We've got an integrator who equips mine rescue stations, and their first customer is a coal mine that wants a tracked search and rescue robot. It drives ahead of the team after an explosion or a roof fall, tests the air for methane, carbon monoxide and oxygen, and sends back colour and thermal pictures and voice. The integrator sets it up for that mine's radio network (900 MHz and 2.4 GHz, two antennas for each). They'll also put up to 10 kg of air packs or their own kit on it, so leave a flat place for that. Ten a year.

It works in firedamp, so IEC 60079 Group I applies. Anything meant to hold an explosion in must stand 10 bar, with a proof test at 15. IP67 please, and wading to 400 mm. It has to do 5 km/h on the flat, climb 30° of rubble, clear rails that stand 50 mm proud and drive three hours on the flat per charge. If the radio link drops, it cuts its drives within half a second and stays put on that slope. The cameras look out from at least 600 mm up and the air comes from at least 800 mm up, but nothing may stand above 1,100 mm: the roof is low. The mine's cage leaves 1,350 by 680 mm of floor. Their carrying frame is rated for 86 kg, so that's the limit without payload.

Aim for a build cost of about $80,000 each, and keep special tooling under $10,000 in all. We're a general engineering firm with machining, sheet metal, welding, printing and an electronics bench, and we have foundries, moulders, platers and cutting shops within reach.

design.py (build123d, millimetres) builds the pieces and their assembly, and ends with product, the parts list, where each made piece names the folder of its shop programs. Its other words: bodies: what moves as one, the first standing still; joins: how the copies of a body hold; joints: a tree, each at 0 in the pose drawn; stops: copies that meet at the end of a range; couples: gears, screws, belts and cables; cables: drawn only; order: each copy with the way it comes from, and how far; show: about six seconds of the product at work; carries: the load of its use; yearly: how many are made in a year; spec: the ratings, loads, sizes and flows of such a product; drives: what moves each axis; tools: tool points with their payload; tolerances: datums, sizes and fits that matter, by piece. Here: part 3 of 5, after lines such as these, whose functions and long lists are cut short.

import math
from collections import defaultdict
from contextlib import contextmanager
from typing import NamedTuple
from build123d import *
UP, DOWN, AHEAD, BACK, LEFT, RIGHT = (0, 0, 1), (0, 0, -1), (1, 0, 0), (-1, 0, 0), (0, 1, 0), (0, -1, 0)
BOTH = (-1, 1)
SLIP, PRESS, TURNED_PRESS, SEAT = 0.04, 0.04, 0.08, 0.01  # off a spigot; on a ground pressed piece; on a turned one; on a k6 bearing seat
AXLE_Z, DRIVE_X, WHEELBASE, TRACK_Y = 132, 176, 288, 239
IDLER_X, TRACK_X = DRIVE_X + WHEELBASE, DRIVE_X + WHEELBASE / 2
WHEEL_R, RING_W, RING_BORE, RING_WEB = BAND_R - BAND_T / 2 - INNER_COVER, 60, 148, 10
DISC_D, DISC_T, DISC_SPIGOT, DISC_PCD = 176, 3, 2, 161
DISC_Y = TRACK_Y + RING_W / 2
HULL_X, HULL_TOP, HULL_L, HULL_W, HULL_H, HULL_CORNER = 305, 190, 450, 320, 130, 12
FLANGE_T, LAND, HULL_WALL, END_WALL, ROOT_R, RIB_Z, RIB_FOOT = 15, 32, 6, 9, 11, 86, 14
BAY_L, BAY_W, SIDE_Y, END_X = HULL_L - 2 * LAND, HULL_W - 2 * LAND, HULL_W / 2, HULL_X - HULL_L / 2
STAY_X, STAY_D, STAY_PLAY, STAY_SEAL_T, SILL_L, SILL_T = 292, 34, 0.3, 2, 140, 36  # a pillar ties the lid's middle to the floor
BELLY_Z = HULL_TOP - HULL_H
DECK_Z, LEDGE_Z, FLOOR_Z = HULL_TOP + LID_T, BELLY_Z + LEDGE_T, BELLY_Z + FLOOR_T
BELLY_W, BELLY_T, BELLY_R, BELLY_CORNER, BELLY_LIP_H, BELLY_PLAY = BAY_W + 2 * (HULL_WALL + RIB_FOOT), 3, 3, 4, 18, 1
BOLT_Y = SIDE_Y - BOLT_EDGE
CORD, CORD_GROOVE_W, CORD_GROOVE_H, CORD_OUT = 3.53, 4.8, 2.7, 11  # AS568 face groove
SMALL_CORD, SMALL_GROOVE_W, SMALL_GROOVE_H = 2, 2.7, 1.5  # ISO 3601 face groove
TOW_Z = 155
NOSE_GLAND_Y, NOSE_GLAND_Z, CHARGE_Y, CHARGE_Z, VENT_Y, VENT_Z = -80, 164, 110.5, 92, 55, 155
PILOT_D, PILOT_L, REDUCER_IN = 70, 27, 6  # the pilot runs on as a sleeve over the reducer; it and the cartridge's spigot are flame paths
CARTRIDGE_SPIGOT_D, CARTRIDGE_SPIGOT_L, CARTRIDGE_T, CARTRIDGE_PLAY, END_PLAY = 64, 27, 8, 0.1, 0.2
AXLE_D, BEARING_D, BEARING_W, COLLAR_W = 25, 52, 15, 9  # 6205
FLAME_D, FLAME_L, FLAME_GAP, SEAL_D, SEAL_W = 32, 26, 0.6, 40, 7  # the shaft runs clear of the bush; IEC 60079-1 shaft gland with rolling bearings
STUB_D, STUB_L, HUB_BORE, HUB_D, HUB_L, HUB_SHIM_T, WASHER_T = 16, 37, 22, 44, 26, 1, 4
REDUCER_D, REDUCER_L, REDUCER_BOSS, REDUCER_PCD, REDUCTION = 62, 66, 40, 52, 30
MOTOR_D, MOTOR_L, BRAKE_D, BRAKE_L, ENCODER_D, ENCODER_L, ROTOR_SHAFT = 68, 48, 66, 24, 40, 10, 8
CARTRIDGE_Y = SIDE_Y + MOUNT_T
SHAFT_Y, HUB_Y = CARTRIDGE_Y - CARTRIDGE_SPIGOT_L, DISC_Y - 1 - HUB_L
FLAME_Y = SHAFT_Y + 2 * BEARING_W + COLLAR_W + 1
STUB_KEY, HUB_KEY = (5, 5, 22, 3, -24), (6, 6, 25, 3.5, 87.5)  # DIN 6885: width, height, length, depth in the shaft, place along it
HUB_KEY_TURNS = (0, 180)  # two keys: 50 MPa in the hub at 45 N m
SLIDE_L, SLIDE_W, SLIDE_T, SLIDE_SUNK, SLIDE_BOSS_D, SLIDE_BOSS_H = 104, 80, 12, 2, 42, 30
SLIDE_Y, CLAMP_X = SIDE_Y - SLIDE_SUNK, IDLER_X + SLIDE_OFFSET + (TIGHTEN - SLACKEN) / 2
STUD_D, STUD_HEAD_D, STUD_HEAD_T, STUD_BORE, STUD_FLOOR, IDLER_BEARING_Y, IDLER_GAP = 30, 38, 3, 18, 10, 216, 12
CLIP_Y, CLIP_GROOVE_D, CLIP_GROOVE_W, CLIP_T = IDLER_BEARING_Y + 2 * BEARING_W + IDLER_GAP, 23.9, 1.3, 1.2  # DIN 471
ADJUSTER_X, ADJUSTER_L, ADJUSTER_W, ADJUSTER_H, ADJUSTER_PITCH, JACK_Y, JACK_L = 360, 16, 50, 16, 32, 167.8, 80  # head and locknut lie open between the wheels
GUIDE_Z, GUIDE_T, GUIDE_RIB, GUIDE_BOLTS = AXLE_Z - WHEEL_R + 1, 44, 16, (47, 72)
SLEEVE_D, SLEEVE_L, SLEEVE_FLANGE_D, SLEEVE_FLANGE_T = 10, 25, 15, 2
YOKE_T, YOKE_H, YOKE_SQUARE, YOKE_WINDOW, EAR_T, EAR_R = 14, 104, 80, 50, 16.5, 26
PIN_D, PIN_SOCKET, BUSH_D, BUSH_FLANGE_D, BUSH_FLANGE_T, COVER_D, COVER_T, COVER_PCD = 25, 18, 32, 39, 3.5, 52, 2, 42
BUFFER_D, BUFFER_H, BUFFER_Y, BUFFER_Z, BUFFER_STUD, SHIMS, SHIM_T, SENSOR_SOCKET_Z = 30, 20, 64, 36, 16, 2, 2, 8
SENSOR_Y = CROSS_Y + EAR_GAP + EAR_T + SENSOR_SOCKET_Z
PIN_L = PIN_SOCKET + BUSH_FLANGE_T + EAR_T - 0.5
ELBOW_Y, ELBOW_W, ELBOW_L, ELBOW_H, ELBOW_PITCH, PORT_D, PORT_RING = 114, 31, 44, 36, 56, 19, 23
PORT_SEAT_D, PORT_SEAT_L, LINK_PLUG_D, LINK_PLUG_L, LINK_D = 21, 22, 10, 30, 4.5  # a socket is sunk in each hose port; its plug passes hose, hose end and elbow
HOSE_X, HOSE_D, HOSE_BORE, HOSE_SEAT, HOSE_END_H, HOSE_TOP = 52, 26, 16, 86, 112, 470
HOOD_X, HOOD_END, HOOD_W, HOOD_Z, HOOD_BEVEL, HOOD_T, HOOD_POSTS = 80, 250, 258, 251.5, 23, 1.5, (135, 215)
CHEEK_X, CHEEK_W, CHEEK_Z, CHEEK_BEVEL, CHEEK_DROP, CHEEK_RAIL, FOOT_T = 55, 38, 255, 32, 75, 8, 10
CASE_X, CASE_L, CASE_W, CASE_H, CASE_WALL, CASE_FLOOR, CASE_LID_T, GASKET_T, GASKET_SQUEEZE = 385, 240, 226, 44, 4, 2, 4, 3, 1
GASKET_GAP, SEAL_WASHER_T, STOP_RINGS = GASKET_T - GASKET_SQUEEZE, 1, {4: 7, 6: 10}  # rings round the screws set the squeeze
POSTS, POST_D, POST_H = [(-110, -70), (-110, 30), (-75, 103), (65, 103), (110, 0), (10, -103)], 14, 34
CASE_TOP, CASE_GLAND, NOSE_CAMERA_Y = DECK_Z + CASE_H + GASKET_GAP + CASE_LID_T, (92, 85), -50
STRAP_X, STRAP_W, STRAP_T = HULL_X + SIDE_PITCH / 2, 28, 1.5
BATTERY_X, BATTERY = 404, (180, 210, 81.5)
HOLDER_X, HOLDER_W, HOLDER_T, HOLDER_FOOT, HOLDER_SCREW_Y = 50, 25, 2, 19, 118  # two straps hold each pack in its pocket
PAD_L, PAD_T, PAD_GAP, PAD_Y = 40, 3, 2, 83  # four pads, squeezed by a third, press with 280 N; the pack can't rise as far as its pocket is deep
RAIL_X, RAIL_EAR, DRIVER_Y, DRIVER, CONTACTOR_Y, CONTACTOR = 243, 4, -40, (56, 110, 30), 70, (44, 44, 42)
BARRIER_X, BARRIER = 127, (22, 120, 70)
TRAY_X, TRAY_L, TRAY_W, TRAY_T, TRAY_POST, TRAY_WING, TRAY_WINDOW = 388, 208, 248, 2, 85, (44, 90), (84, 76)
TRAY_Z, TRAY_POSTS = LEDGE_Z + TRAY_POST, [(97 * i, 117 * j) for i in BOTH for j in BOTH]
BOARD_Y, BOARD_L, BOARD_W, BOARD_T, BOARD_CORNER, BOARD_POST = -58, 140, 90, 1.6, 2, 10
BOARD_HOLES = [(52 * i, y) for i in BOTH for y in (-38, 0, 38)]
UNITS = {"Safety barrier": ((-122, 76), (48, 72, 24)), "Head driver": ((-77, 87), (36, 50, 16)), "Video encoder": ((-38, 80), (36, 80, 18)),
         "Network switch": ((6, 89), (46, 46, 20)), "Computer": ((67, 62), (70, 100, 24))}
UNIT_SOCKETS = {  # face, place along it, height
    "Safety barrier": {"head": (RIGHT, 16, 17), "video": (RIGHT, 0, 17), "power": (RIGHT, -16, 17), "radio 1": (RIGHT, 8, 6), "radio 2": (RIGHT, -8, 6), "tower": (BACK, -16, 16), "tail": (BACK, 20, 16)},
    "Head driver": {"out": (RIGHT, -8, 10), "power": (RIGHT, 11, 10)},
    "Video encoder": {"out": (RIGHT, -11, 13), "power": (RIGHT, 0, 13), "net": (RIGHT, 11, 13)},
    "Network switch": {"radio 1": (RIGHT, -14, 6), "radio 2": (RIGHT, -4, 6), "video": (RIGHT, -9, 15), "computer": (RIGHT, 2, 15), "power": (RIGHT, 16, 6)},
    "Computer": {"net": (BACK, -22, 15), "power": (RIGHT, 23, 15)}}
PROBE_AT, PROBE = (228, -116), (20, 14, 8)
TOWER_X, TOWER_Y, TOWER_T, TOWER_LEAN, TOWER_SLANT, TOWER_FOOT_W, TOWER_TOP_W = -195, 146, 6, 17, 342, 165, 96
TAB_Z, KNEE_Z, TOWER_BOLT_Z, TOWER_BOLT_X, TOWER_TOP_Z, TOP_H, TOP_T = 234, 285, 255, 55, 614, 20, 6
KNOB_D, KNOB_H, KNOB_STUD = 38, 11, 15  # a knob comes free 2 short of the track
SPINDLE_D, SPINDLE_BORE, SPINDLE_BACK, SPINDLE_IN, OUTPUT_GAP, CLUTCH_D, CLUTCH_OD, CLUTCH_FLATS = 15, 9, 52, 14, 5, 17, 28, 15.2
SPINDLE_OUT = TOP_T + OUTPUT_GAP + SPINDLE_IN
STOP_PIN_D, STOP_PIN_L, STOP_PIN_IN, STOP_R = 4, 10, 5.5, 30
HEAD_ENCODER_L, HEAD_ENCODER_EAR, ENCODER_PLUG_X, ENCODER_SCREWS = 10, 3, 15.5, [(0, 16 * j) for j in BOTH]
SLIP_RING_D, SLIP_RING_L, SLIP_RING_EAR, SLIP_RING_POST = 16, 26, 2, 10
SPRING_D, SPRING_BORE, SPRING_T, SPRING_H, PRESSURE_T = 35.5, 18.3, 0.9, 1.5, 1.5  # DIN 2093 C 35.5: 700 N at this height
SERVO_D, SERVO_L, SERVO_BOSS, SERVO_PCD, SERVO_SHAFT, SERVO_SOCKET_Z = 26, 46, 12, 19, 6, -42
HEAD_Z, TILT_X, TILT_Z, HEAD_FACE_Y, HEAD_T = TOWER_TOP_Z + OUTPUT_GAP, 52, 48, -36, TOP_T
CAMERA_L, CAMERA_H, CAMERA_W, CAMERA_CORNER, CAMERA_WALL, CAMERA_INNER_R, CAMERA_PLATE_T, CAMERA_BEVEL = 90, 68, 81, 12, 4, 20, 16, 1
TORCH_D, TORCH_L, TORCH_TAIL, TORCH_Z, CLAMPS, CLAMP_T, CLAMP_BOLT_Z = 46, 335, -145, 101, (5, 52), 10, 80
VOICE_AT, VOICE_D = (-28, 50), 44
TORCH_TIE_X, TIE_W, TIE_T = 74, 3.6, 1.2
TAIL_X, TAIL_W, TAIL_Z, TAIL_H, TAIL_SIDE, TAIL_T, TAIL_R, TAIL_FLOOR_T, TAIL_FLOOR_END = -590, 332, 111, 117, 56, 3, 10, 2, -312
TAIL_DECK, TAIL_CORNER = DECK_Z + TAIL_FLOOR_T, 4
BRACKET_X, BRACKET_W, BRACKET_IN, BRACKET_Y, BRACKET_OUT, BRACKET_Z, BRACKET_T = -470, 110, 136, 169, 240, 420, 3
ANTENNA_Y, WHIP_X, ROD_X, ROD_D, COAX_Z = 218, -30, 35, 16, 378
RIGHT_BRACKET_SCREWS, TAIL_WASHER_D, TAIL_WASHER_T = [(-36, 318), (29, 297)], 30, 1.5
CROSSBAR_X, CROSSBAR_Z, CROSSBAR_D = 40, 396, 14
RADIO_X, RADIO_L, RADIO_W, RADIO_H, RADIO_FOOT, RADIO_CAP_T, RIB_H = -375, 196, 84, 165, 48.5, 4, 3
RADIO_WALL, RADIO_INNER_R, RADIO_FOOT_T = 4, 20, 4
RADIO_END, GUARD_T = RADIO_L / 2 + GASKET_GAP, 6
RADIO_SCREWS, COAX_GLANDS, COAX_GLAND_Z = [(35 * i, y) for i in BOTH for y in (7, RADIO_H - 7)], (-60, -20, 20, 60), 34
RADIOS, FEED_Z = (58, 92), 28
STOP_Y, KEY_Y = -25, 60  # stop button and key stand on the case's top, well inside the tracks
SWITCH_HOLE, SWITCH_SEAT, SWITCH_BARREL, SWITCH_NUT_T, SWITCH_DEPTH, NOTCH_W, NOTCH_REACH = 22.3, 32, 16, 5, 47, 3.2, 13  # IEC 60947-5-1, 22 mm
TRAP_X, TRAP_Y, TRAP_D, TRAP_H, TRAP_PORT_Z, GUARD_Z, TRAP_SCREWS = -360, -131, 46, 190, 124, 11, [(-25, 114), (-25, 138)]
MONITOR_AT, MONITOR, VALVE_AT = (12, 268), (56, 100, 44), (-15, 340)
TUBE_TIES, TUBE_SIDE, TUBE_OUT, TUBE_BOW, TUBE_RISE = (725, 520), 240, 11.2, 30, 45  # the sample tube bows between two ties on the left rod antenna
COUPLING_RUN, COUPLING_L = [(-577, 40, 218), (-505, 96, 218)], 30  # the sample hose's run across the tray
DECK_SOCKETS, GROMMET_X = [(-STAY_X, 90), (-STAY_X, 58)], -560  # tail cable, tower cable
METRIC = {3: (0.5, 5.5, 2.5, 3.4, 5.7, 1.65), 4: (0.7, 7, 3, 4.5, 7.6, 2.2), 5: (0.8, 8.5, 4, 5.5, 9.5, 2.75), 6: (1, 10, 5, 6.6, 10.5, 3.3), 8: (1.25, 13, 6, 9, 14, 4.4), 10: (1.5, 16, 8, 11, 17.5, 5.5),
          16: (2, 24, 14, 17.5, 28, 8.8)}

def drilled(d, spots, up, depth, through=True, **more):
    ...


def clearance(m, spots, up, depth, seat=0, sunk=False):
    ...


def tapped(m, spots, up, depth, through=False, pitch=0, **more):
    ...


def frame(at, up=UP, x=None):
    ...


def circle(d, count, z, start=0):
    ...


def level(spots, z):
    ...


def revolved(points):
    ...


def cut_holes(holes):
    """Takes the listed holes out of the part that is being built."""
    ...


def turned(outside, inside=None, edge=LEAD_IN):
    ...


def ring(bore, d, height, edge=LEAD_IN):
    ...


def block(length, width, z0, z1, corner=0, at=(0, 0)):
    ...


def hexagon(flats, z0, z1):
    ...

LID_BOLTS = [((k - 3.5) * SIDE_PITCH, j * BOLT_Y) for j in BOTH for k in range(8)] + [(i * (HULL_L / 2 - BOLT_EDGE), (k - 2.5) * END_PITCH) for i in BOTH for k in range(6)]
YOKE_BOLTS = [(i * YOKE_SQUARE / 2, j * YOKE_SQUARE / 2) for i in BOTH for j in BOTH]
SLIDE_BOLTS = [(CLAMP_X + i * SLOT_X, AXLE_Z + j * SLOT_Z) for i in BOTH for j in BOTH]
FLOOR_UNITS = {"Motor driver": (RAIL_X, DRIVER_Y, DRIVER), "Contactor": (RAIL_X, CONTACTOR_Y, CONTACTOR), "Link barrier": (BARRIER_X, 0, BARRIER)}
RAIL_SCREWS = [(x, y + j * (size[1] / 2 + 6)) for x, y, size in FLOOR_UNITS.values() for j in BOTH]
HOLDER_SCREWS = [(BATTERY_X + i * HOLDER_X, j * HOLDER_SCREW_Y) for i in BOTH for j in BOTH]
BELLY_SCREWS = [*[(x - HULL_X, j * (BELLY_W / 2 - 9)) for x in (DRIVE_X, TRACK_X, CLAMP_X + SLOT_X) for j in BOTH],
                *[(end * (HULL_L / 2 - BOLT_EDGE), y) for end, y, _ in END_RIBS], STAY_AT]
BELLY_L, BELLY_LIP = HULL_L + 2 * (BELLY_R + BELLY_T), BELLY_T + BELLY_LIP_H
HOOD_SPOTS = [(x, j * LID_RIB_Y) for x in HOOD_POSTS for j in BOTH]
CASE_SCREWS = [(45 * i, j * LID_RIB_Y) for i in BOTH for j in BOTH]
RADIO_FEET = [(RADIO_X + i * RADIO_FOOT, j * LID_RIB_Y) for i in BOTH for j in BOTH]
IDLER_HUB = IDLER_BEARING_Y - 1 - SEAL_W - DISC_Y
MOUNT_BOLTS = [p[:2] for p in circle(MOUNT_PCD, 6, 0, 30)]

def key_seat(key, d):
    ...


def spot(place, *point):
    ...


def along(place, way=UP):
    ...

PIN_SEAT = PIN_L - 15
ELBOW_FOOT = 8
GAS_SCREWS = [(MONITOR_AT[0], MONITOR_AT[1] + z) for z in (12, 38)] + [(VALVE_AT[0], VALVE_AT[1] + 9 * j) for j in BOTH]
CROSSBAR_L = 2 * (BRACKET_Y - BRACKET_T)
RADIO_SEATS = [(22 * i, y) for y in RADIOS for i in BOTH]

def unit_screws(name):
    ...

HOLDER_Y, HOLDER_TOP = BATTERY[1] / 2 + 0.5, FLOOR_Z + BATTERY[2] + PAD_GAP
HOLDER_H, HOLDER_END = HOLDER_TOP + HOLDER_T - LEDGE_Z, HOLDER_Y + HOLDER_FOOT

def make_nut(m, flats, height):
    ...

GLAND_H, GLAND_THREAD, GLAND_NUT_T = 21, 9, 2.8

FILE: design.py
def make_gland(m, bore):
    with BuildPart() as gland:
        add(turned((-GLAND_THREAD, m, 8, m + 1, GLAND_H), edge=1.2))
        add(hexagon(m + 2, 0, 5))
        add(hexagon(m + 2, 7, 15))
        Cylinder(bore / 2, 3 * GLAND_H, mode=Mode.SUBTRACT)
    return gland.part


def make_charge_socket():
    return with_holes([turned((-GLAND_THREAD, 12, 5, 15, 17)), hexagon(15, 0, 4)], socket((0, 0, -GLAND_THREAD), DOWN, 7, 3))


SOCKET_HEX, SOCKET_H, SOCKET_THREAD, PLUG_H, PLUG_SEAT = 4, 12, 18, 42, 26


def make_bulkhead_socket():
    barrel = turned((-GLAND_THREAD, 16, 0, SOCKET_THREAD, SOCKET_H))
    return with_holes([barrel, hexagon(19, 0, SOCKET_HEX)], socket((0, 0, -GLAND_THREAD), DOWN, 12, GLAND_THREAD))


def make_cable_plug():
    return with_holes(turned((SOCKET_HEX, 22, 18, 18, 34, 15, PLUG_H), (SOCKET_HEX, SOCKET_THREAD, SOCKET_H + 1, 0, PLUG_H)), socket((0, 0, PLUG_H), UP, 9.5, PLUG_H - PLUG_SEAT))


LINK_NOSE_D = 7


def make_line_bushing():
    barrel = turned((-GLAND_THREAD, 12, 1, LINK_NOSE_D, SOCKET_H), edge=0.3)
    return with_holes([barrel, hexagon(14, 0, SOCKET_HEX)], socket((0, 0, -GLAND_THREAD), DOWN, 7, 3))


def make_link_plug():
    shell = turned((0, LINK_PLUG_D, LINK_PLUG_L), (0, LINK_NOSE_D, SOCKET_H - SOCKET_HEX, 0, LINK_PLUG_L), 0.3)
    return with_holes(shell, socket((0, 0, LINK_PLUG_L), UP, LINK_D + 0.5))


def make_relief_vent():
    outlets = [h for way in (LEFT, RIGHT) for h in drilled(5, [tuple(11 * v for v in way[:2]) + (11,)], way, 11)]
    return with_holes([turned((-GLAND_THREAD, 16, 5, 21, 16), edge=1), hexagon(22, 0, 6)], socket((0, 0, -GLAND_THREAD), DOWN, 10, 12) + outlets)


def make_leak_probe():
    return with_holes(block(*PROBE[:2], 0, PROBE[2], 2), socket((0, 0, PROBE[2]), UP, 4))


def with_holes(solids, holes):
    with BuildPart() as unit:
        add(solids)
        cut_holes(holes)
    return unit.part


MOTOR_Z = -REDUCER_L - MOTOR_L
BRAKE_Z = MOTOR_Z - BRAKE_L
ENCODER_Z = BRAKE_Z - ENCODER_L
MOTOR_SOCKET_Z, BRAKE_SOCKET_Z, ENCODER_SOCKET_Z = MOTOR_Z + 14, BRAKE_Z + 9, ENCODER_Z + 5
REDUCER_HOLES = tapped(5, circle(REDUCER_PCD, 4, 0, 45), UP, 11)


def make_reducer_case():
    return with_holes(turned((-REDUCER_L, REDUCER_D, 0, REDUCER_BOSS - SLIP, 3), (-REDUCER_L, 20.1, -56.1, 48, -28, 28.1, 3)), REDUCER_HOLES)


def make_reducer_carrier():
    """Planet carrier with its hollow, keyed output."""
    with BuildPart() as carrier:
        add(turned((-36, 47, -28.1, 28, 3), (-36, 0, -26, STUB_D, 3)))
        with BuildSketch(Plane.XY.offset(-36)):
            with PolarLocations(14.5, 3):
                Circle(9)
        extrude(amount=-20)
        add(block(10.3, STUB_KEY[0], -26, 3, at=(5.15, 0)), mode=Mode.SUBTRACT)
    return carrier.part


def make_reducer_sun():
    return turned((1 - REDUCER_L, 20, -57, 10, -38), (1 - REDUCER_L, ROTOR_SHAFT, -58, 0, -38), 0.3)


def socket(at, up, d=9, depth=5):
    return drilled(d, [at], up, depth)


def make_motor_housing():
    case = turned((MOTOR_Z, MOTOR_D, -REDUCER_L), (MOTOR_Z, ROTOR_SHAFT + 0.06, MOTOR_Z + 6, 58, -REDUCER_L - 6, ROTOR_SHAFT + 0.06, -REDUCER_L))
    return with_holes(case, socket((MOTOR_D / 2, 0, MOTOR_SOCKET_Z), AHEAD, 12, 4))


def make_motor_stator():
    with BuildPart() as stator:
        with BuildSketch(Plane.XY.offset(MOTOR_Z + 6)):
            Circle(29)
            Circle(16.5, mode=Mode.SUBTRACT)
            with PolarLocations(20, 12):
                Rectangle(10, 1.5, mode=Mode.SUBTRACT)
        extrude(amount=MOTOR_L - 12)
    return stator.part


def make_motor_rotor():
    return turned((ENCODER_Z + 3, ROTOR_SHAFT, MOTOR_Z + 6.1, 12, MOTOR_Z + 10, 32, -REDUCER_L - 10, 12, -REDUCER_L - 6.1, ROTOR_SHAFT, -58))


def make_brake_magnet():
    case = turned((BRAKE_Z, BRAKE_D, MOTOR_Z), (BRAKE_Z, 18, MOTOR_Z - 7, 54, MOTOR_Z))
    return with_holes(case, socket((BRAKE_D / 2, 0, BRAKE_SOCKET_Z), AHEAD, 5))


def make_brake_disc():
    return turned((MOTOR_Z - 14, 16, MOTOR_Z - 6.8, 52, MOTOR_Z - 0.2), (MOTOR_Z - 14, ROTOR_SHAFT, MOTOR_Z - 0.2), 0.3)


def make_motor_encoder():
    case = turned((ENCODER_Z, ENCODER_D, BRAKE_Z), (ENCODER_Z, 0, ENCODER_Z + 2, 26, BRAKE_Z))
    return with_holes(case, socket((ENCODER_D / 2, 0, ENCODER_SOCKET_Z), AHEAD, 5))


def make_encoder_disc():
    return turned((ENCODER_Z + 3, 24, ENCODER_Z + 5, 12, BRAKE_Z - 1), (ENCODER_Z + 3, ROTOR_SHAFT, BRAKE_Z - 1), 0.2)


SERVO_HOLES = tapped(3, [(0, j * SERVO_PCD / 2, 0) for j in BOTH], UP, 6)


def make_head_motor():
    case = turned((-SERVO_L, SERVO_D - 2, -30, SERVO_D, 0, SERVO_BOSS - SLIP, 2), (-SERVO_L, 0, -8, SERVO_SHAFT + 0.04, 2), 0.3)
    return with_holes(case, SERVO_HOLES + socket((SERVO_D / 2, 0, SERVO_SOCKET_Z), AHEAD, 5))


def make_head_motor_shaft():
    with BuildPart() as shaft:
        add(turned((-7.9, SERVO_SHAFT - 0.02, 26), edge=0.3))
        add(block(2, SERVO_SHAFT, 10, 26, at=(SERVO_SHAFT / 2 + 0.5, 0)), mode=Mode.SUBTRACT)
    return shaft.part


def make_head_encoder():
    body = [turned((0, 26, HEAD_ENCODER_L)), block(9, 39, 0, HEAD_ENCODER_EAR, 4), block(7, 8, 0, HEAD_ENCODER_L, at=(ENCODER_PLUG_X, 0))]
    ears = clearance(3, level(ENCODER_SCREWS, HEAD_ENCODER_EAR), UP, HEAD_ENCODER_EAR)
    return with_holes(body, drilled(20.4, [(0, 0, HEAD_ENCODER_L)], UP, HEAD_ENCODER_L) + ears + socket((ENCODER_PLUG_X, 0, HEAD_ENCODER_L), UP, 4))


def make_slip_ring_case():
    body = [turned((0, SLIP_RING_D, SLIP_RING_L)), block(9, 39, 0, SLIP_RING_EAR, 4)]
    ears = clearance(3, level(ENCODER_SCREWS, SLIP_RING_EAR), UP, SLIP_RING_EAR)
    return with_holes(body, ears + socket((0, 0, 0), DOWN, SPINDLE_BORE, 18) + socket((0, 0, SLIP_RING_L), UP, 6))


def make_slip_ring_rotor():
    return turned((-9, SPINDLE_BORE - 0.1, 17.9), (-9, 6, -4, 0, 17.9), 0.3)


def make_disc_spring():
    inner, outer = SPRING_BORE / 2, SPRING_D / 2  # at its fitted height
    return revolved([(inner, SPRING_H - SPRING_T), (outer - 1, 0), (outer, 0), (outer, SPRING_T), (inner + 1, SPRING_H), (inner, SPRING_H)])


def make_ring_nut():
    with BuildPart() as nut:
        add(ring(CLUTCH_D, CLUTCH_OD, 5, 0))
        with PolarLocations(CLUTCH_OD / 2, 4):
            Box(4, 4, 10, mode=Mode.SUBTRACT)
    return nut.part


def make_joint_bush():
    return turned((-EAR_T, BUSH_D + PRESS, 0, BUSH_FLANGE_D, BUSH_FLANGE_T), (-EAR_T, PIN_D + 3 * SEAT, BUSH_FLANGE_T))  # r7 outside, H8 inside once pressed


def make_buffer():
    return turned((-BUFFER_STUD, 8, 0, BUFFER_D, BUFFER_H), edge=0.6)


def make_angle_sensor():
    return with_holes(turned((0, COVER_D, 2, 30, 13)), clearance(3, circle(COVER_PCD, 3, 2), UP, 2) + socket((15, 0, SENSOR_SOCKET_Z), AHEAD, 5))


MAGNET_H, MAGNET_PLUG_L = 7, 3.5


def make_sensor_magnet():
    """A rib on each flat of the plug, drawn as crushed, grips the screw's socket; two holes take pliers"""
    ribs = turned((-MAGNET_PLUG_L, METRIC[8][2] + TURNED_PRESS, 1), edge=0.3)
    carrier = [turned((0, 13.6, MAGNET_H), edge=0.3), hexagon(5.95, -MAGNET_PLUG_L, 0), ribs]
    return with_holes(carrier, drilled(2, circle(9, 2, MAGNET_H), UP, 4))


def make_hose_end():
    with BuildPart() as end:
        add(turned((-9, 20, 8, 22, 52, 28, 80, 27, 83, 30, HOSE_END_H), (-9, HOSE_BORE, HOSE_SEAT, HOSE_D + 0.5, HOSE_END_H)))
        for z in (0, 40):
            add(Pos(0, 0, z) * make_nut(HOSE_BORE, 24, 10))
    return end.part


BATTERY_SOCKETS, BATTERY_SOCKET_Z = (-86.5, -54, 81), 72  # electronics, drive minus, drive plus


def make_battery():
    sockets = [(y, BATTERY_SOCKET_Z) for y in BATTERY_SOCKETS] + [(BATTERY_SOCKETS[2], CHARGE_Z - FLOOR_Z)]
    return with_holes(block(*BATTERY[:2], 0, BATTERY[2], ROOT_R), [h for y, z in sockets for h in socket((-BATTERY[0] / 2, y, z), BACK)])


def flanged_unit(size, body, sockets):
    ears = clearance(4, [(0, j * (size[1] / 2 + 6), RAIL_EAR) for j in BOTH], UP, RAIL_EAR)
    return with_holes([block(size[0], size[1] + 24, 0, RAIL_EAR, 5), body], ears + [h for x, y in sockets for h in socket((x, y, size[2]), UP, 12)])


DRIVER_SOCKETS = [(x, y) for x in (-8, 18) for y in (-42, -14, 14, 42)]
CONTACTOR_SOCKETS = [(-4, -11), (-4, 11), (11, 0)]


def make_motor_driver():
    return flanged_unit(DRIVER, block(*DRIVER[:2], 0, DRIVER[2], 3), DRIVER_SOCKETS)


def make_contactor():
    return flanged_unit(CONTACTOR, turned((0, CONTACTOR[0] - 2, CONTACTOR[2]), edge=2), CONTACTOR_SOCKETS)


BARRIER_SOCKETS = {"link": (1, AXLE_Z), "angle": (-1, AXLE_Z), "nose": (-1, 104)}  # end and height; the intrinsically safe sockets lie 50 or more from the board's


def make_link_barrier():
    ends = [h for s, z in BARRIER_SOCKETS.values() for h in socket((0, s * BARRIER[1] / 2, z - LEDGE_Z), (0, s, 0))]
    return with_holes(flanged_unit(BARRIER, block(*BARRIER[:2], 0, BARRIER[2], 3), [(0, 0)]), ends)


def unit_holes(name):
    (x, y), _ = UNITS[name]
    return tapped(3, [(u - x, v - y, 0) for u, v in unit_screws(name)], DOWN, 7)

def unit_socket(name, port):
    (length, width, _), (face, at, z) = UNITS[name][1], UNIT_SOCKETS[name][port]
    return socket((-length / 2, at, z) if face == BACK else (at, -width / 2, z), face, 7, 4)[0]


def make_unit(name):
    _, size = UNITS[name]
    return with_holes(block(*size[:2], 0, size[2], 3), unit_holes(name) + [unit_socket(name, port) for port in UNIT_SOCKETS[name]])


RADIO_HOLES = tapped(4, [(22 * i, 0, 0) for i in BOTH], UP, 9)


def make_radio():
    return with_holes(block(60, 26, -100, 0, 3), RADIO_HOLES + [h for x in (-18, 0, 18) for h in socket((x, 0, -100), DOWN)])


CAMERA_HOLES = tapped(3, [(7 * i, -15, 0) for i in BOTH], RIGHT, 6)


def make_camera(length):
    body = [block(length, 30, -14, 14, 2, (length / 2 - 12, 0)), frame((0, 0, 0), AHEAD) * turned((0, 22, 39), (0, 0, 37, 17, 39))]
    return with_holes(body, CAMERA_HOLES + socket((0, 0, -14), DOWN, 7) + socket((-12, 8, 0), BACK, 5) + socket((-12, 0, 7), BACK, 6))


def make_camera_lamp():
    return with_holes(turned((-10, 8, 0, 12, 4), (-10, 0, 3, 8, 4)), socket((0, 0, -10), DOWN, 4))


def make_nose_camera():
    return turned((-30, 13, -8, 16, 0, 22, 7), (-30, 0, 6, 14, 7))


VOICE_HOLES = tapped(3, [(0, 14 * j, 0) for j in BOTH], DOWN, 7)


def make_voice_unit():
    dome = revolved([(0, 0), (VOICE_D / 2, 0), (VOICE_D / 2, 11), (19, 13), (17, 19), (13, 23), (6, 24), (5, 27), (0, 27)])
    return with_holes(dome, VOICE_HOLES + drilled(2.5, circle(19, 8, 25), UP, 4) + socket((-VOICE_D / 2, 0, 6), BACK, 6))


def make_torch_barrel():
    return turned((16, TORCH_D, TORCH_L - 14, TORCH_D - 2, TORCH_L - 12, TORCH_D, TORCH_L), (16, 0, TORCH_L - 4, 38, TORCH_L), 0.8)


def make_torch_cap():
    return turned((0, TORCH_D + 3, 16), (0, 28, 3, 0, 16), 2.5)


def make_cable_tie():
    return with_holes([ring(TORCH_D, TORCH_D + 2 * TIE_T, TIE_W, 0), block(4, 6, -1, TIE_W + 1, at=(TORCH_D / 2 + 2.2, 0))], [])


LEFT_ROD = Pos(BRACKET_X + ROD_X, ANTENNA_Y) * Rot(0, 0, TUBE_SIDE)


def make_tube_tie():
    """A loop round antenna and tube, with its head on the antenna's rear side."""
    with BuildPart() as tie:
        with BuildSketch():
            with Locations((ROD_D / 4, 0)):
                SlotCenterToCenter(ROD_D / 2, ROD_D + 2 * TIE_T)
                SlotCenterToCenter(ROD_D / 2, ROD_D, mode=Mode.SUBTRACT)
        extrude(amount=TIE_W / 2, both=True)
        add(block(6, 4, -TIE_W / 2 - 1, TIE_W / 2 + 1, at=(0, -ROD_D / 2 - 2.2)))
    return tie.part


def make_knob():
    with BuildPart() as knob:
        add(turned((0, 20, 2, KNOB_D, KNOB_H), edge=2))
        with PolarLocations(22, 8):
            Cylinder(4.5, 40, mode=Mode.SUBTRACT)
        add(turned((-KNOB_STUD, 8, 1)))
    return knob.part


ANTENNA_STUD = [(0, -12), (8, -12), (8, 0)]


def make_whip_antenna():
    return revolved([*ANTENNA_STUD, (19, 0), (19, 20), (16, 25), (11, 27), (9, 70), (5, 95), (2, 100), (2, 155), (5.5, 168), (5.5, 210), (2, 220), (1.5, 340), (2.5, 342), (2.5, 348), (0, 348)])


def make_rod_antenna():
    return revolved([*ANTENNA_STUD, (18, 0), (18, 8), (11, 22), (10, 55), (ROD_D / 2, 58), (ROD_D / 2, 360), (6, 362), (0, 362)])


def make_panel_switch():
    with BuildPart() as switch:
        add(turned((-SWITCH_BARREL, 22, 0, 29.5, 11)))
        add(block(22, 4, -SWITCH_BARREL, 4 - SWITCH_BARREL, at=(0, 10)), mode=Mode.SUBTRACT)  # keys the contacts' carrier
    return switch.part


def make_switch_contacts():
    with BuildPart() as contacts:
        add([block(30, 34, -20, 4 - SWITCH_BARREL, 2), block(30, 40, -SWITCH_DEPTH, -20, 1)])
        add(make_panel_switch(), mode=Mode.SUBTRACT)
        cut_holes(socket((0, 0, -SWITCH_DEPTH), DOWN))
    return contacts.part


def make_stop_head():
    return revolved([(0, 11), (9, 11), (9, 20), (20, 20), (20, 29), (17, 35), (10, 39), (0, 39)])


def make_key_switch():
    return with_holes([make_panel_switch(), block(2.5, 20, 10, 34, 1), Pos(0, NOTCH_REACH - NOTCH_W / 2) * turned((-2, NOTCH_W - 0.4, 0), edge=0)], [])


TRAP_AT, TRAP_EAR_T = (TRAP_X - RADIO_X, -TRAP_Y - RADIO_END - RADIO_CAP_T), 3
TRAP_HOLES = tapped(10, [(TRAP_AT[0], TRAP_PORT_Z, TRAP_AT[1] + TRAP_D / 2)], UP, 9, pitch=1)


def make_water_trap():
    bowl = frame((TRAP_AT[0], 5, TRAP_AT[1]), LEFT) * turned((0, TRAP_D, 140, TRAP_D - 6, 146, TRAP_D, TRAP_H), edge=5)
    ear = sum(y for _, y in TRAP_SCREWS) / 2
    return with_holes([bowl, block(52, 38, 0, TRAP_EAR_T, 3, (-6, ear)), block(12, 30, 0, 10, at=(TRAP_AT[0], ear))], clearance(4, level(TRAP_SCREWS, TRAP_EAR_T), UP, TRAP_EAR_T) + TRAP_HOLES)


def make_trap_elbow():
    return with_holes([turned((-7, 10, 1)), hexagon(17, 0, 16), frame((0, 0, 9), AHEAD) * turned((0, 9, 20))], [])


def make_hose_coupling():
    return with_holes([turned((0, 11, COUPLING_L)), hexagon(13, 8, COUPLING_L - 8)], drilled(8, [(0, 0, 0)], DOWN, COUPLING_L))


MONITOR_HOLES = tapped(4, [(0, z - MONITOR_AT[1], 0) for _, z in GAS_SCREWS[:2]], DOWN, 9)
VALVE_HOLES = tapped(4, [(0, z - VALVE_AT[1], 0) for _, z in GAS_SCREWS[2:]], DOWN, 9)


def make_gas_monitor():
    cells = [Pos(0, y, MONITOR[2] - 1) * turned((0, 24, 11), edge=1.5) for y in (-30, 0, 30)]
    return with_holes([block(*MONITOR[:2], 0, MONITOR[2], 6), *cells], MONITOR_HOLES)


def make_gas_valve():
    stems = [frame((0, 0, 16), way) * hexagon(12, 0, length) for way, length in ((LEFT, 30), (BACK, 18), (AHEAD, 20))]
    return with_holes([block(24, 32, 0, 28, 3), *stems], VALVE_HOLES)


def make_strap():
    edge, top = CASE_W / 2 + 2.5, CASE_TOP - DECK_Z
    under = [(SIDE_Y, 0), (edge + 18, 0), (edge, top)]
    over = [(SIDE_Y, STRAP_T), (edge + 19, STRAP_T), (edge + 1, top + STRAP_T)]
    with BuildPart() as strap:
        with BuildSketch(Plane.YZ):
            Polygon(*over, *[(-y, z) for y, z in over[::-1] + under], *under[::-1], align=None)
        extrude(amount=STRAP_W / 2, both=True)
        with Locations((32, -18, top + 15)):  # the rolled-up tail
            Cylinder(15, STRAP_W, rotation=(0, 90, 0))
        add(block(34, 10, top, top + STRAP_T, at=(20, -18)))
        cut_holes(clearance(8, [(0, j * BOLT_Y, STRAP_T) for j in BOTH], UP, STRAP_T))
    return strap.part


def make_ratchet():
    with BuildPart() as ratchet:
        add(block(32, 90, 0, 2, 2))
        with BuildSketch(Plane.YZ.offset(-16), Plane.YZ.offset(14)):
            Polygon((-42, 1), (42, 1), (42, 12), (-10, 26), (-42, 18), align=None)
            with Locations((-20, 17)):
                Circle(15)
        extrude(amount=2)
        for y, z, r in ((-20, 17, 9), (34, 8, 4)):  # spool and handle
            with Locations((0, y, z)):
                Cylinder(r, 30, rotation=(0, 90, 0))
    return ratchet.part


# ---------------------------------------------------------------- where each copy goes, in the order of assembly

PLACES, BODIES, JOINS, STEPS = defaultdict(list), defaultdict(list, rear=[]), [], [[]]
JOINTS, COUPLES, DRIVES, STOPS, TRACKS, SCREWS = [], [], [], [], [], {}
FRONT, REAR = Location(), Rot(0, 0, 180)
JOINT, HEAD = Pos(0, 0, AXLE_Z), Pos(TOWER_X, 0, HEAD_Z)
PAN_POD, TILT_POD = Pos(TOWER_X, 0, TOWER_TOP_Z - TOP_T), HEAD * frame((TILT_X, HEAD_FACE_Y + HEAD_T, TILT_Z), RIGHT, AHEAD)
CAMERA = TILT_POD * Pos(0, 0, SPINDLE_OUT - SPINDLE_IN + CAMERA_PLATE_T)
RADIO = frame((RADIO_X, 0, TAIL_DECK), RIGHT, AHEAD)
PORT = frame((END_X, ELBOW_Y, AXLE_Z), BACK, RIGHT)
FLIP = Rot(180, 0, 0)


def lift(place, z):
    return place * Pos(0, 0, z)


def copy_of(piece, place, body):
    PLACES[piece].append(place)
    BODIES[body].append(f"{piece}-{len(PLACES[piece])}")
    return BODIES[body][-1]


def step(names, way, travel):
    STEPS[-1].append({"put": names, "from": way, "travel": travel} if STEPS[-1] else {"put": names})
    return names


def put(piece, place, body, way=UP, travel=60):
    """One copy; the way that it comes from is given in its own coordinates."""
    return step([copy_of(piece, place, body)], along(place, way), travel)[0]


def put_unit(parts, place, way=UP, travel=60):
    return step([copy_of(piece, place, body) for piece, body in parts], along(place, way), travel)


@contextmanager
def group(name, way, travel):
    STEPS.append([])
    yield
    inner = STEPS.pop()
    first = not STEPS[-1]
    STEPS[-1] += [{"group": name, "steps": inner}, {"put": ["@" + name]} if first else {"put": ["@" + name], "from": way, "travel": travel}]


def by_path(*moves):
    """The last step takes several straight moves, counted from its place outward."""
    STEPS[-1][-1] = {"put": STEPS[-1][-1]["put"], "path": moves}


def join(a, b, how):
    JOINS.append([a, b, how])


def screws(kind, m, length, place, spots, body, up=UP):
    piece = f"{kind} screw M{m}x{length}"
    SCREWS[piece] = kind, m, length
    return step([copy_of(piece, place * frame(p, up), body) for p in spots], along(place, up), length + 12)


def several(piece, place, spots, body, up=UP, travel=40):
    return step([copy_of(piece, place * frame(p, up), body) for p in spots], along(place, up), travel)


def sealed_screws(kind, length, place, spots, z, body, up=UP):
    """M4 screws through a watertight wall, each on a bonded seal."""
    several("Bonded seal", place, level(spots, z), body, up)
    screws(kind, 4, length, place, level(spots, z + up[2] * SEAL_WASHER_T), body, up)


def fit_gland(piece, m, place, body, wall, travel=35):
    """A gland or socket in the thin, tapped wall of a weather case, with its locknut inside."""
    put(piece, place, body)
    put(f"Gland nut M{m}", lift(place, -wall) * FLIP, body, UP, travel)


def fit_rim(axle, wheel):
    several("Rim nut", axle, circle(DISC_PCD, 6, DISC_Y - RING_W), wheel, DOWN, 80)
    screws("Button", 5, 16, axle, circle(DISC_PCD, 6, DISC_Y + DISC_T), wheel)


def fit_stop_pins(holder, face, spots, body):
    for pin in several("Stop pin", face, level(spots, -STOP_PIN_IN), body):
        join(pin, holder, "press")


def hinge(name, on, place, **more):
    JOINTS.append({"name": name, "type": "hinge", "on": on, "moves": name, "at": spot(place, 0, 0, 0), "axis": along(place), **more})


def fit_track_drive(at, body, s, name):
    axle, wheel, rotor = at * frame((DRIVE_X, 0, AXLE_Z), (0, s, 0), UP), f"{name} drive", f"{name} rotor"
    face, out = at * frame((DRIVE_X, s * (SIDE_Y - REDUCER_IN), AXLE_Z), (0, s, 0), AHEAD), along(axle)
    put("Flange seal", lift(axle, SIDE_Y - SMALL_GROOVE_H / 2), body)
    with group(f"{name} gearmotor", out, 200):
        still = [copy_of(piece, face, body) for piece in ("Motor stator", "Reducer case", "Motor housing", "Brake magnet", "Motor encoder")]
        fast = [copy_of(piece, face, rotor) for piece in ("Motor rotor", "Reducer sun", "Brake disc", "Encoder disc")]
        carrier = copy_of("Reducer carrier", lift(axle, SIDE_Y - REDUCER_IN), wheel)
        step([*still, *fast, carrier], out, 0)
        put("Motor flange", lift(axle, SIDE_Y), body)
        screws("Cap", 5, 16, axle, circle(REDUCER_PCD, 4, SHAFT_Y - 5.5, 45), body)
    put("Flange seal", lift(axle, CARTRIDGE_Y - SMALL_GROOVE_H / 2), body)
    with group(f"{name} cartridge", out, 80):
        cartridge = put("Cartridge", lift(axle, CARTRIDGE_Y), body)
        join(put("Flame bush", lift(axle, FLAME_Y), body, DOWN, 90), cartridge, "press")
        join(put("Drive shaft seal", lift(axle, FLAME_Y + FLAME_L), body), cartridge, "press")  # its sprung lip faces the water
        with group(f"{name} shaft", along(axle, DOWN), 130):
            shaft = put("Drive shaft", lift(axle, SHAFT_Y), wheel)
            for y, way in ((SHAFT_Y, DOWN), (SHAFT_Y + BEARING_W + COLLAR_W, UP)):
                join(put_unit([("Wheel bearing inner", wheel), ("Wheel bearing outer", body)], lift(axle, y), way, 100)[0], shaft, "press")
            put("Stub key", lift(axle, SHAFT_Y) * key_seat(STUB_KEY, STUB_D), wheel)
    screws("Cap", 6, 55, axle, level(MOUNT_BOLTS, CARTRIDGE_Y + CARTRIDGE_T), body)
    put("Hub shim", lift(axle, HUB_Y - HUB_SHIM_T), wheel)
    for turn in HUB_KEY_TURNS:
        put("Hub key", lift(axle, SHAFT_Y) * Rot(0, 0, turn) * key_seat(HUB_KEY, HUB_BORE), wheel, AHEAD, 40)
    with group(f"{name} drive wheel", out, 90):
        put("Cog ring", lift(axle, TRACK_Y), wheel)
        put("Drive disc", lift(axle, DISC_Y), wheel)
        fit_rim(axle, wheel)
    put("Hub washer", lift(axle, HUB_Y + HUB_L), wheel)
    screws("Hexagon", 8, 20, axle, [(0, 0, HUB_Y + HUB_L + WASHER_T)], wheel)
    for joint in (wheel, rotor):
        hinge(joint, body, frame(spot(face, 0, 0, 0), LEFT))
    COUPLES.append({"follows": rotor, "drive": wheel, "ratio": REDUCTION, "between": [fast[1], carrier], "unit": True})
    DRIVES.append({"joint": wheel, "by": [still[0], fast[0]], "rated": 19, "peak": 45, "speed": 800, "brake": True})  # 0.72 N m x 30 x 0.9; 133 rpm


def fit_idler(at, body, s, name):
    axle, wheel = at * frame((IDLER_X, 0, AXLE_Z), (0, s, 0), DOWN), f"{name} idler"
    wall, out = at * frame((0, 0, AXLE_Z), (0, s, 0), AHEAD), along(axle)
    with group(f"{name} slide", out, 40):
        slide = put("Idler slide", wall * Pos(IDLER_X, 0, SLIDE_Y), body)
        stud = put("Idler axle", lift(axle, SLIDE_Y), body, DOWN, 120)
        join(stud, slide, "press")
    clamps = [(x, z - AXLE_Z) for x, z in SLIDE_BOLTS]
    several("Washer M8", wall, level(clamps, SLIDE_Y + SLIDE_T), body)
    screws("Cap", 8, 30, wall, level(clamps, SLIDE_Y + SLIDE_T + 1.6), body)  # finger-tight until the track is tensioned
    put("Adjuster block", wall * Pos(ADJUSTER_X, 0, SIDE_Y), body)
    screws("Cap", 6, 25, wall, [(ADJUSTER_X, j * ADJUSTER_PITCH / 2, SIDE_Y + ADJUSTER_H) for j in BOTH], body)
    guide = at * frame((TRACK_X, s * SIDE_Y, GUIDE_Z), (0, s, 0), (-s, 0, 0))
    put("Track guide", guide, body)
    several("Guide sleeve", guide, [(0, z, 0) for z in GUIDE_BOLTS], body, UP, 60)
    screws("Cap", 6, 35, guide, [(0, z, SLEEVE_L) for z in GUIDE_BOLTS], body)
    with group(f"{name} idler wheel", out, 90):
        disc = put("Idler disc", lift(axle, DISC_Y), wheel)
        rings = [("Wheel bearing outer", wheel), ("Wheel bearing inner", body)]
        join(put_unit(rings, lift(axle, IDLER_BEARING_Y), DOWN)[0], disc, "press")
        join(put("Idler seal", lift(axle, DISC_Y + IDLER_HUB), wheel, DOWN), disc, "press")
        put("Idler spacer", lift(axle, IDLER_BEARING_Y + BEARING_W), body)
        join(put_unit(rings, lift(axle, CLIP_Y - BEARING_W))[0], disc, "press")
        put("Cog ring", lift(axle, TRACK_Y), wheel, DOWN, 90)
        fit_rim(axle, wheel)
    join(put("Circlip", lift(axle, CLIP_Y), body), stud, "snap")
    join(put("Idler cap", lift(axle, CLIP_Y), wheel), disc, "press")
    hinge(wheel, body, frame(spot(axle, 0, 0, TRACK_Y), LEFT))


def fit_electrics(at, body):
    for piece, (x, y, _) in FLOOR_UNITS.items():
        put(piece, at * Pos(x, y, LEDGE_Z), body, UP, 150)
    screws("Cap", 4, 10, at, level(RAIL_SCREWS, LEDGE_Z + RAIL_EAR), body)
    join(put("Leak probe", at * Pos(*PROBE_AT, LEDGE_Z), body, UP, 150), f"Hull-{len(PLACES['Hull'])}", "glue")
    put("Battery", at * Pos(BATTERY_X, 0, FLOOR_Z), body, UP, 150)
    for i, name in zip(BOTH, ("inner", "outer")):
        across = at * Pos(BATTERY_X + i * HOLDER_X, 0, 0)
        with group(f"{body} {name} battery strap", UP, 150):
            strap = put("Battery strap", across * frame((0, -HOLDER_END, LEDGE_Z), UP, LEFT), body)
            for j in BOTH:
                join(put("Battery pad", across * Pos(0, j * PAD_Y, HOLDER_TOP - PAD_T), body, DOWN, 100), strap, "glue")
    screws("Cap", 4, 8, at, level(HOLDER_SCREWS, LEDGE_Z + HOLDER_T), body)
    tray = at * Pos(TRAY_X, 0, TRAY_Z)
    several("Tray standoff", tray, level(TRAY_POSTS, -TRAY_POST), body, UP, 150)
    with group(f"{body} electronics", UP, 80):
        put("Board tray", tray, body)
        board = tray * Pos(0, BOARD_Y, TRAY_T + BOARD_POST)
        several("Board standoff", board, level(BOARD_HOLES, -BOARD_POST), body)
        screws("Button", 3, 6, board, level(BOARD_HOLES, -BOARD_POST - TRAY_T), body, DOWN)
        put("Power board", board, body)
        screws("Button", 3, 6, board, level(BOARD_HOLES, BOARD_T), body)
        for piece, seat in [(n, n) for n in UNITS] if body == "rear" else [("Inertial sensor", "Head driver")]:
            put(piece, tray * Pos(*UNITS[seat][0], TRAY_T), body)
            screws("Button", 3, 8, tray, level(unit_screws(seat), 0), body, DOWN)
    screws("Cap", 4, 10, tray, level(TRAY_POSTS, TRAY_T), body)


def side_name(at, body, s):
    return f"{body} {'left' if along(at, (0, s, 0))[1] > 0 else 'right'}"


def fit_chassis(at, body, yoke, ears, buffers):
    put("Hull", at * Pos(HULL_X, 0, HULL_TOP), body)
    belly = at * Pos(HULL_X, 0, BELLY_Z)
    put("Belly plate", belly * frame((-BELLY_L / 2, 0, BELLY_LIP_H), AHEAD, DOWN), body, AHEAD)
    screws("Countersunk", 4, 12, belly, level(BELLY_SCREWS, -BELLY_T), body, DOWN)
    for s in BOTH:
        fit_track_drive(at, body, s, side_name(at, body, s))
        fit_idler(at, body, s, side_name(at, body, s))
    end, inward = at * frame((END_X, 0, AXLE_Z), BACK, RIGHT), along(at, BACK)
    for dowel in several("Yoke dowel", end, [(j * YOKE_SQUARE / 2, 0, -10) for j in BOTH], body):
        join(dowel, f"Hull-{len(PLACES['Hull'])}", "press")
    with group(f"{body} yoke", inward, 40):
        fork = put(yoke, JOINT, body)
        for ear in ears:
            join(put("Joint bush", JOINT * lift(ear, -EAR_T) * FLIP, body, UP, 30), fork, "press")
    screws("Cap" if body == "rear" else "Hexagon", 10, 30, end, level(YOKE_BOLTS, YOKE_T), body)  # the low heads clear the cross block's skids
    for k, piece in enumerate(["Buffer shim"] * SHIMS + ["Stop buffer"]):  # the shims set the joint's travel
        several(piece, Pos(Vector(inward) * k * SHIM_T) * JOINT, buffers, body, inward)
    put("Line bushing", lift(at * PORT, -PORT_SEAT_L), body)
    for piece, i, y, z in (("Gland M12", 1, NOSE_GLAND_Y, NOSE_GLAND_Z), ("Gland M12", -1, -SENSOR_Y, AXLE_Z), ("Charge socket", 1, CHARGE_Y, CHARGE_Z), ("Relief vent", 1, VENT_Y, VENT_Z)):
        put(piece, at * frame((HULL_X + i * (BAY_L / 2 + END_WALL), y, z), (i, 0, 0), UP), body)
    fit_electrics(at, body)
    put("Lid seal", at * Pos(HULL_X, 0, HULL_TOP - CORD_GROOVE_H), body)
    put(f"{body.title()} lid", at * Pos(HULL_X, 0, HULL_TOP), body)
    put("Pillar seal", at * Pos(STAY_X, 0, DECK_Z), body)
    screws("Cap", 16, 45, at, [(STAY_X, 0, DECK_Z + STAY_SEAL_T)], body)  # drawn to 65 kN; it carries 87 at 15 bar
    if body == "rear":
        several("Bulkhead socket", FRONT, level(DECK_SOCKETS, DECK_Z), body)


def fit_link(at, body):
    """The link cable, drawn through hose, hose ends and elbows on the bench, is plugged in once the bodies are pinned together."""
    port = at * PORT
    put("Link plug", lift(port, SOCKET_HEX - PORT_SEAT_L), body, UP, 25)
    with group(f"{body} elbow", UP, 0):
        put("Hose elbow", port, body)
        put("Elbow seal", lift(port, SMALL_GROOVE_H / 2), body, DOWN)
    by_path(along(port, (0, 0, SOCKET_HEX + LINK_PLUG_L - PORT_SEAT_L + 1)), (0, 0, 200))
    screws("Cap", 6, 20, port, [(0, j * ELBOW_PITCH / 2, ELBOW_FOOT) for j in BOTH], body)
    by_path(along(port, (0, 0, 58)), (0, ELBOW_Y * along(at, LEFT)[1], 0), (0, 0, 200))
    put("Hose end", at * Pos(HOSE_X, ELBOW_Y, AXLE_Z + ELBOW_H / 2) * Rot(0, 0, 30), body)


def lid_screws(at, body, length, rise, where, washers=False):
    """Drawn to 14 kN; at 15 bar none carries more than 20. On soft sheet the heads need washers."""
    spots = [(HULL_X + x, y, DECK_Z + rise) for x, y in LID_BOLTS if where(HULL_X + x, abs(y) == BOLT_Y)]
    if washers:
        several("Washer M8", at, spots, body)
    return screws("Cap", 8, length, at, [(x, y, z + 1.6 * washers) for x, y, z in spots], body)


def fit_hood(at, body):
    several("Hood standoff", at, level(HOOD_SPOTS, DECK_Z), body)
    put("Hood", at * frame((HOOD_X, 0, DECK_Z + 2), AHEAD, UP), body, AHEAD, 90)
    screws("Button", 4, 10, at, level(HOOD_SPOTS, HOOD_Z), body)


def fit_pins(ears, body):
    for ear, cover in zip(ears, ("Pin cover", "Angle sensor")):
        foot = lift(ear, -PIN_L - 0.5)
        put("Joint pin", foot, "cross", UP, 45)
        screw, = screws("Cap", 8, 35, foot, [(0, 0, PIN_SEAT)], "cross")
        if cover == "Angle sensor":  # the magnet's carrier is pressed into the screw's socket
            join(put("Sensor magnet", lift(foot, PIN_SEAT + 8), "cross", UP, 20), screw, "press")
        put(cover, ear, body, UP, 20)
        screws("Cap", 3, 8, ear, circle(COVER_PCD, 3, COVER_T), body)


def fit_front_deck():
    lid_screws(FRONT, "front", 25, 0, lambda x, side: not side or HOOD_END < x != STRAP_X)
    for s in BOTH:
        put("Cheek", frame((CHEEK_X, s * BOLT_Y, DECK_Z), RIGHT, AHEAD), "front", LEFT, 100)
    lid_screws(FRONT, "front", 35, FOOT_T, lambda x, side: side and x < HOOD_END)
    fit_hood(FRONT, "front")
    case = Pos(CASE_X, 0, DECK_Z)
    put("Payload case", case, "front")
    sealed_screws("Cap", 10, case, CASE_SCREWS, CASE_FLOOR, "front")
    fit_gland("Driving camera", 16, case * frame((CASE_L / 2, NOSE_CAMERA_Y, CASE_H / 2 + 2), AHEAD), "front", CASE_WALL)
    screws("Set", 6, 25, case, level(POSTS, CASE_H + 15), "front")
    put("Case gasket", lift(case, CASE_H - GASKET_SQUEEZE), "front")
    several("Stop ring M6", case, level(POSTS, CASE_H), "front")
    with group("case lid", UP, 60):
        put("Case lid", Pos(CASE_X, 0, CASE_TOP - CASE_LID_T), "front")
        fit_gland("Gland M12", 12, Pos(CASE_X + CASE_GLAND[0], CASE_GLAND[1], CASE_TOP), "front", CASE_LID_T)
    several("Case post", Pos(CASE_X, 0, 0), level(POSTS, CASE_TOP), "front")
    step([copy_of("Strap", Pos(STRAP_X, 0, DECK_Z), "front"), copy_of("Strap ratchet", Pos(STRAP_X, 0, CASE_TOP + STRAP_T), "front")], UP, 100)
    several("Washer M8", FRONT, [(STRAP_X, j * BOLT_Y, DECK_Z + STRAP_T) for j in BOTH], "front")
    lid_screws(FRONT, "front", 25, STRAP_T + 1.6, lambda x, side: x == STRAP_X)


def fit_tie(piece, place, body, around):
    tie = copy_of(piece, place, body)
    STEPS[-1].append({"put": [tie], "in_place": "tied"})
    join(tie, around, "tie")

def fit_tail():
    def under_bracket(x, side):
        return side and abs(x + BRACKET_X) < BRACKET_W / 2
    with group("tail tray", UP, 120):
        floor = put("Tail floor", Pos(TAIL_FLOOR_END, 0, DECK_Z), "rear")
        join(put("Tail wall", frame((TAIL_X + TAIL_SIDE, -TAIL_W / 2, TAIL_Z), LEFT, BACK), "rear", AHEAD, 80), floor, "weld")  # TIG, 4043 filler
        put("Tray grommet", Pos(GROMMET_X, -NOSE_GLAND_Y, DECK_Z), "rear")
    lid_screws(REAR, "rear", 30, TAIL_FLOOR_T, lambda x, side: x > -TAIL_FLOOR_END and not under_bracket(x, side), True)
    put("Tail spacer", frame((TAIL_X + TAIL_T, 0, TOW_Z), AHEAD, UP), "rear", BACK)
    several("Tail washer", FRONT, [(TAIL_X, 0, TOW_Z)], "rear", BACK)
    screws("Hexagon", 8, 75, FRONT, [(TAIL_X - TAIL_WASHER_T, 0, TOW_Z)], "rear", BACK)
    right, left = lift(RADIO, RADIO_END), lift(RADIO * Rot(0, 180, 0), RADIO_END)
    with group("radios", UP, 200):
        put("Radio case", RADIO, "rear")
        for y in sorted(COAX_GLANDS, key=abs):
            fit_gland("Gland M12", 12, RADIO * frame((-RADIO_W / 2, COAX_GLAND_Z, y), BACK), "rear", RADIO_WALL, 12)
        for parts, y in ((("Stop button", "Stop button head"), STOP_Y), (("Key switch",), KEY_Y)):
            top = frame((RADIO_X, y, TAIL_DECK + RADIO_H), UP, LEFT)
            put_unit([(part, "rear") for part in parts], top)
            for piece, z in (("Switch nut", -RADIO_WALL - SWITCH_NUT_T), (f"{parts[0]} contacts", 0)):
                put(piece, lift(top, z), "rear")
                by_path((0, 0, -SWITCH_BARREL), (0, math.copysign(RADIO_L / 2, y), 0))
        for cap in (right, left):
            put("Radio gasket", lift(cap, -GASKET_T), "rear")
            several("Stop ring M4", cap, level(RADIO_SCREWS, -GASKET_GAP), "rear")
        with group("radio end", RIGHT, 120):
            put("Radio cap", right, "rear")
            sealed_screws("Button", 12, right, TRAP_SCREWS, 0, "rear", DOWN)  # the water trap's studs
            for y in RADIOS:
                put("Radio", right * Pos(0, y, 0), "rear", DOWN)
            sealed_screws("Button", 12, right, RADIO_SEATS, RADIO_CAP_T, "rear")
        with group("switch end", LEFT, 70):
            put("Switch cap", left, "rear")
            fit_gland("Gland M16", 16, left * Pos(0, FEED_Z, RADIO_CAP_T), "rear", RADIO_CAP_T)
        for cap in (right, left):
            sealed_screws("Button", 16, cap, RADIO_SCREWS, RADIO_CAP_T, "rear")
    screws("Cap", 4, 14, FRONT, level(RADIO_FEET, TAIL_DECK + RADIO_FOOT_T), "rear")
    trap = lift(right, RADIO_CAP_T)
    put("Water trap", trap, "rear")
    by_path((0, -8, 0), (0, 0, 200))
    several("Nut M4", trap, level(TRAP_SCREWS, TRAP_EAR_T), "rear")
    put("Trap elbow", trap * Pos(TRAP_HOLES[0].at), "rear")
    inner = frame((BRACKET_X, BRACKET_Y - BRACKET_T, 0), RIGHT, AHEAD)
    with group("right antenna bracket", UP, 60):
        bracket = put("Right bracket", frame((BRACKET_X, -BRACKET_IN, TAIL_DECK), UP, RIGHT), "rear")
        guard = frame((BRACKET_X - BRACKET_W / 2 - GUARD_T, -BRACKET_Y, TAIL_DECK + GUARD_Z), AHEAD, LEFT)
        join(put("Guard plate", guard, "rear", DOWN), bracket, "weld")  # TIG, 4043 filler
        put("Hose grommet", guard * Pos(TRAP_Y + BRACKET_Y, TRAP_PORT_Z - GUARD_Z), "rear", DOWN)
        outer = frame((BRACKET_X, -BRACKET_Y, 0), RIGHT, AHEAD)
        screws("Button", 4, 10, outer, level(RIGHT_BRACKET_SCREWS, 0), "rear")
        several("Nut M4", outer, level(RIGHT_BRACKET_SCREWS, -BRACKET_T), "rear", DOWN)
    put("Left bracket", frame((BRACKET_X, BRACKET_IN, TAIL_DECK), UP, LEFT), "rear")
    lid_screws(REAR, "rear", 30, TAIL_FLOOR_T + BRACKET_T, under_bracket, True)
    put("Gas monitor", inner * Pos(*MONITOR_AT), "rear", LEFT, 210)
    valve = inner * Pos(*VALVE_AT)
    step([copy_of("Gas valve", valve, "rear"), copy_of("Gas valve knob", valve * frame((-18, 0, 16), BACK), "rear")], RIGHT, 40)
    screws("Button", 4, 10, inner, level(GAS_SCREWS, -BRACKET_T), "rear", DOWN)
    start, end = map(Vector, COUPLING_RUN)
    step([copy_of("Hose coupling", lift(frame(start, end - start), 18), "rear")], UP, 250)
    bar = frame((BRACKET_X + CROSSBAR_X, -CROSSBAR_L / 2, CROSSBAR_Z), LEFT, UP)
    put("Crossbar", bar, "rear", AHEAD)
    for s in BOTH:
        screws("Button", 6, 16, FRONT, [(BRACKET_X + CROSSBAR_X, s * BRACKET_Y, CROSSBAR_Z)], "rear", (0, s, 0))
        for piece, x in (("Whip antenna", WHIP_X), ("Rod antenna", ROD_X)):
            put(piece, Pos(BRACKET_X + x, s * ANTENNA_Y, BRACKET_Z), "rear")
            put("Antenna nut", Pos(BRACKET_X + x, s * ANTENNA_Y, BRACKET_Z - BRACKET_T) * FLIP, "rear", UP, 30)
            put("Coax grommet", frame((BRACKET_X + x, s * (BRACKET_Y - BRACKET_T), COAX_Z), (0, s, 0)), "rear", UP, 20)
    for z in TUBE_TIES:
        fit_tie("Tube tie", lift(LEFT_ROD, z), "rear", "Rod antenna-2")
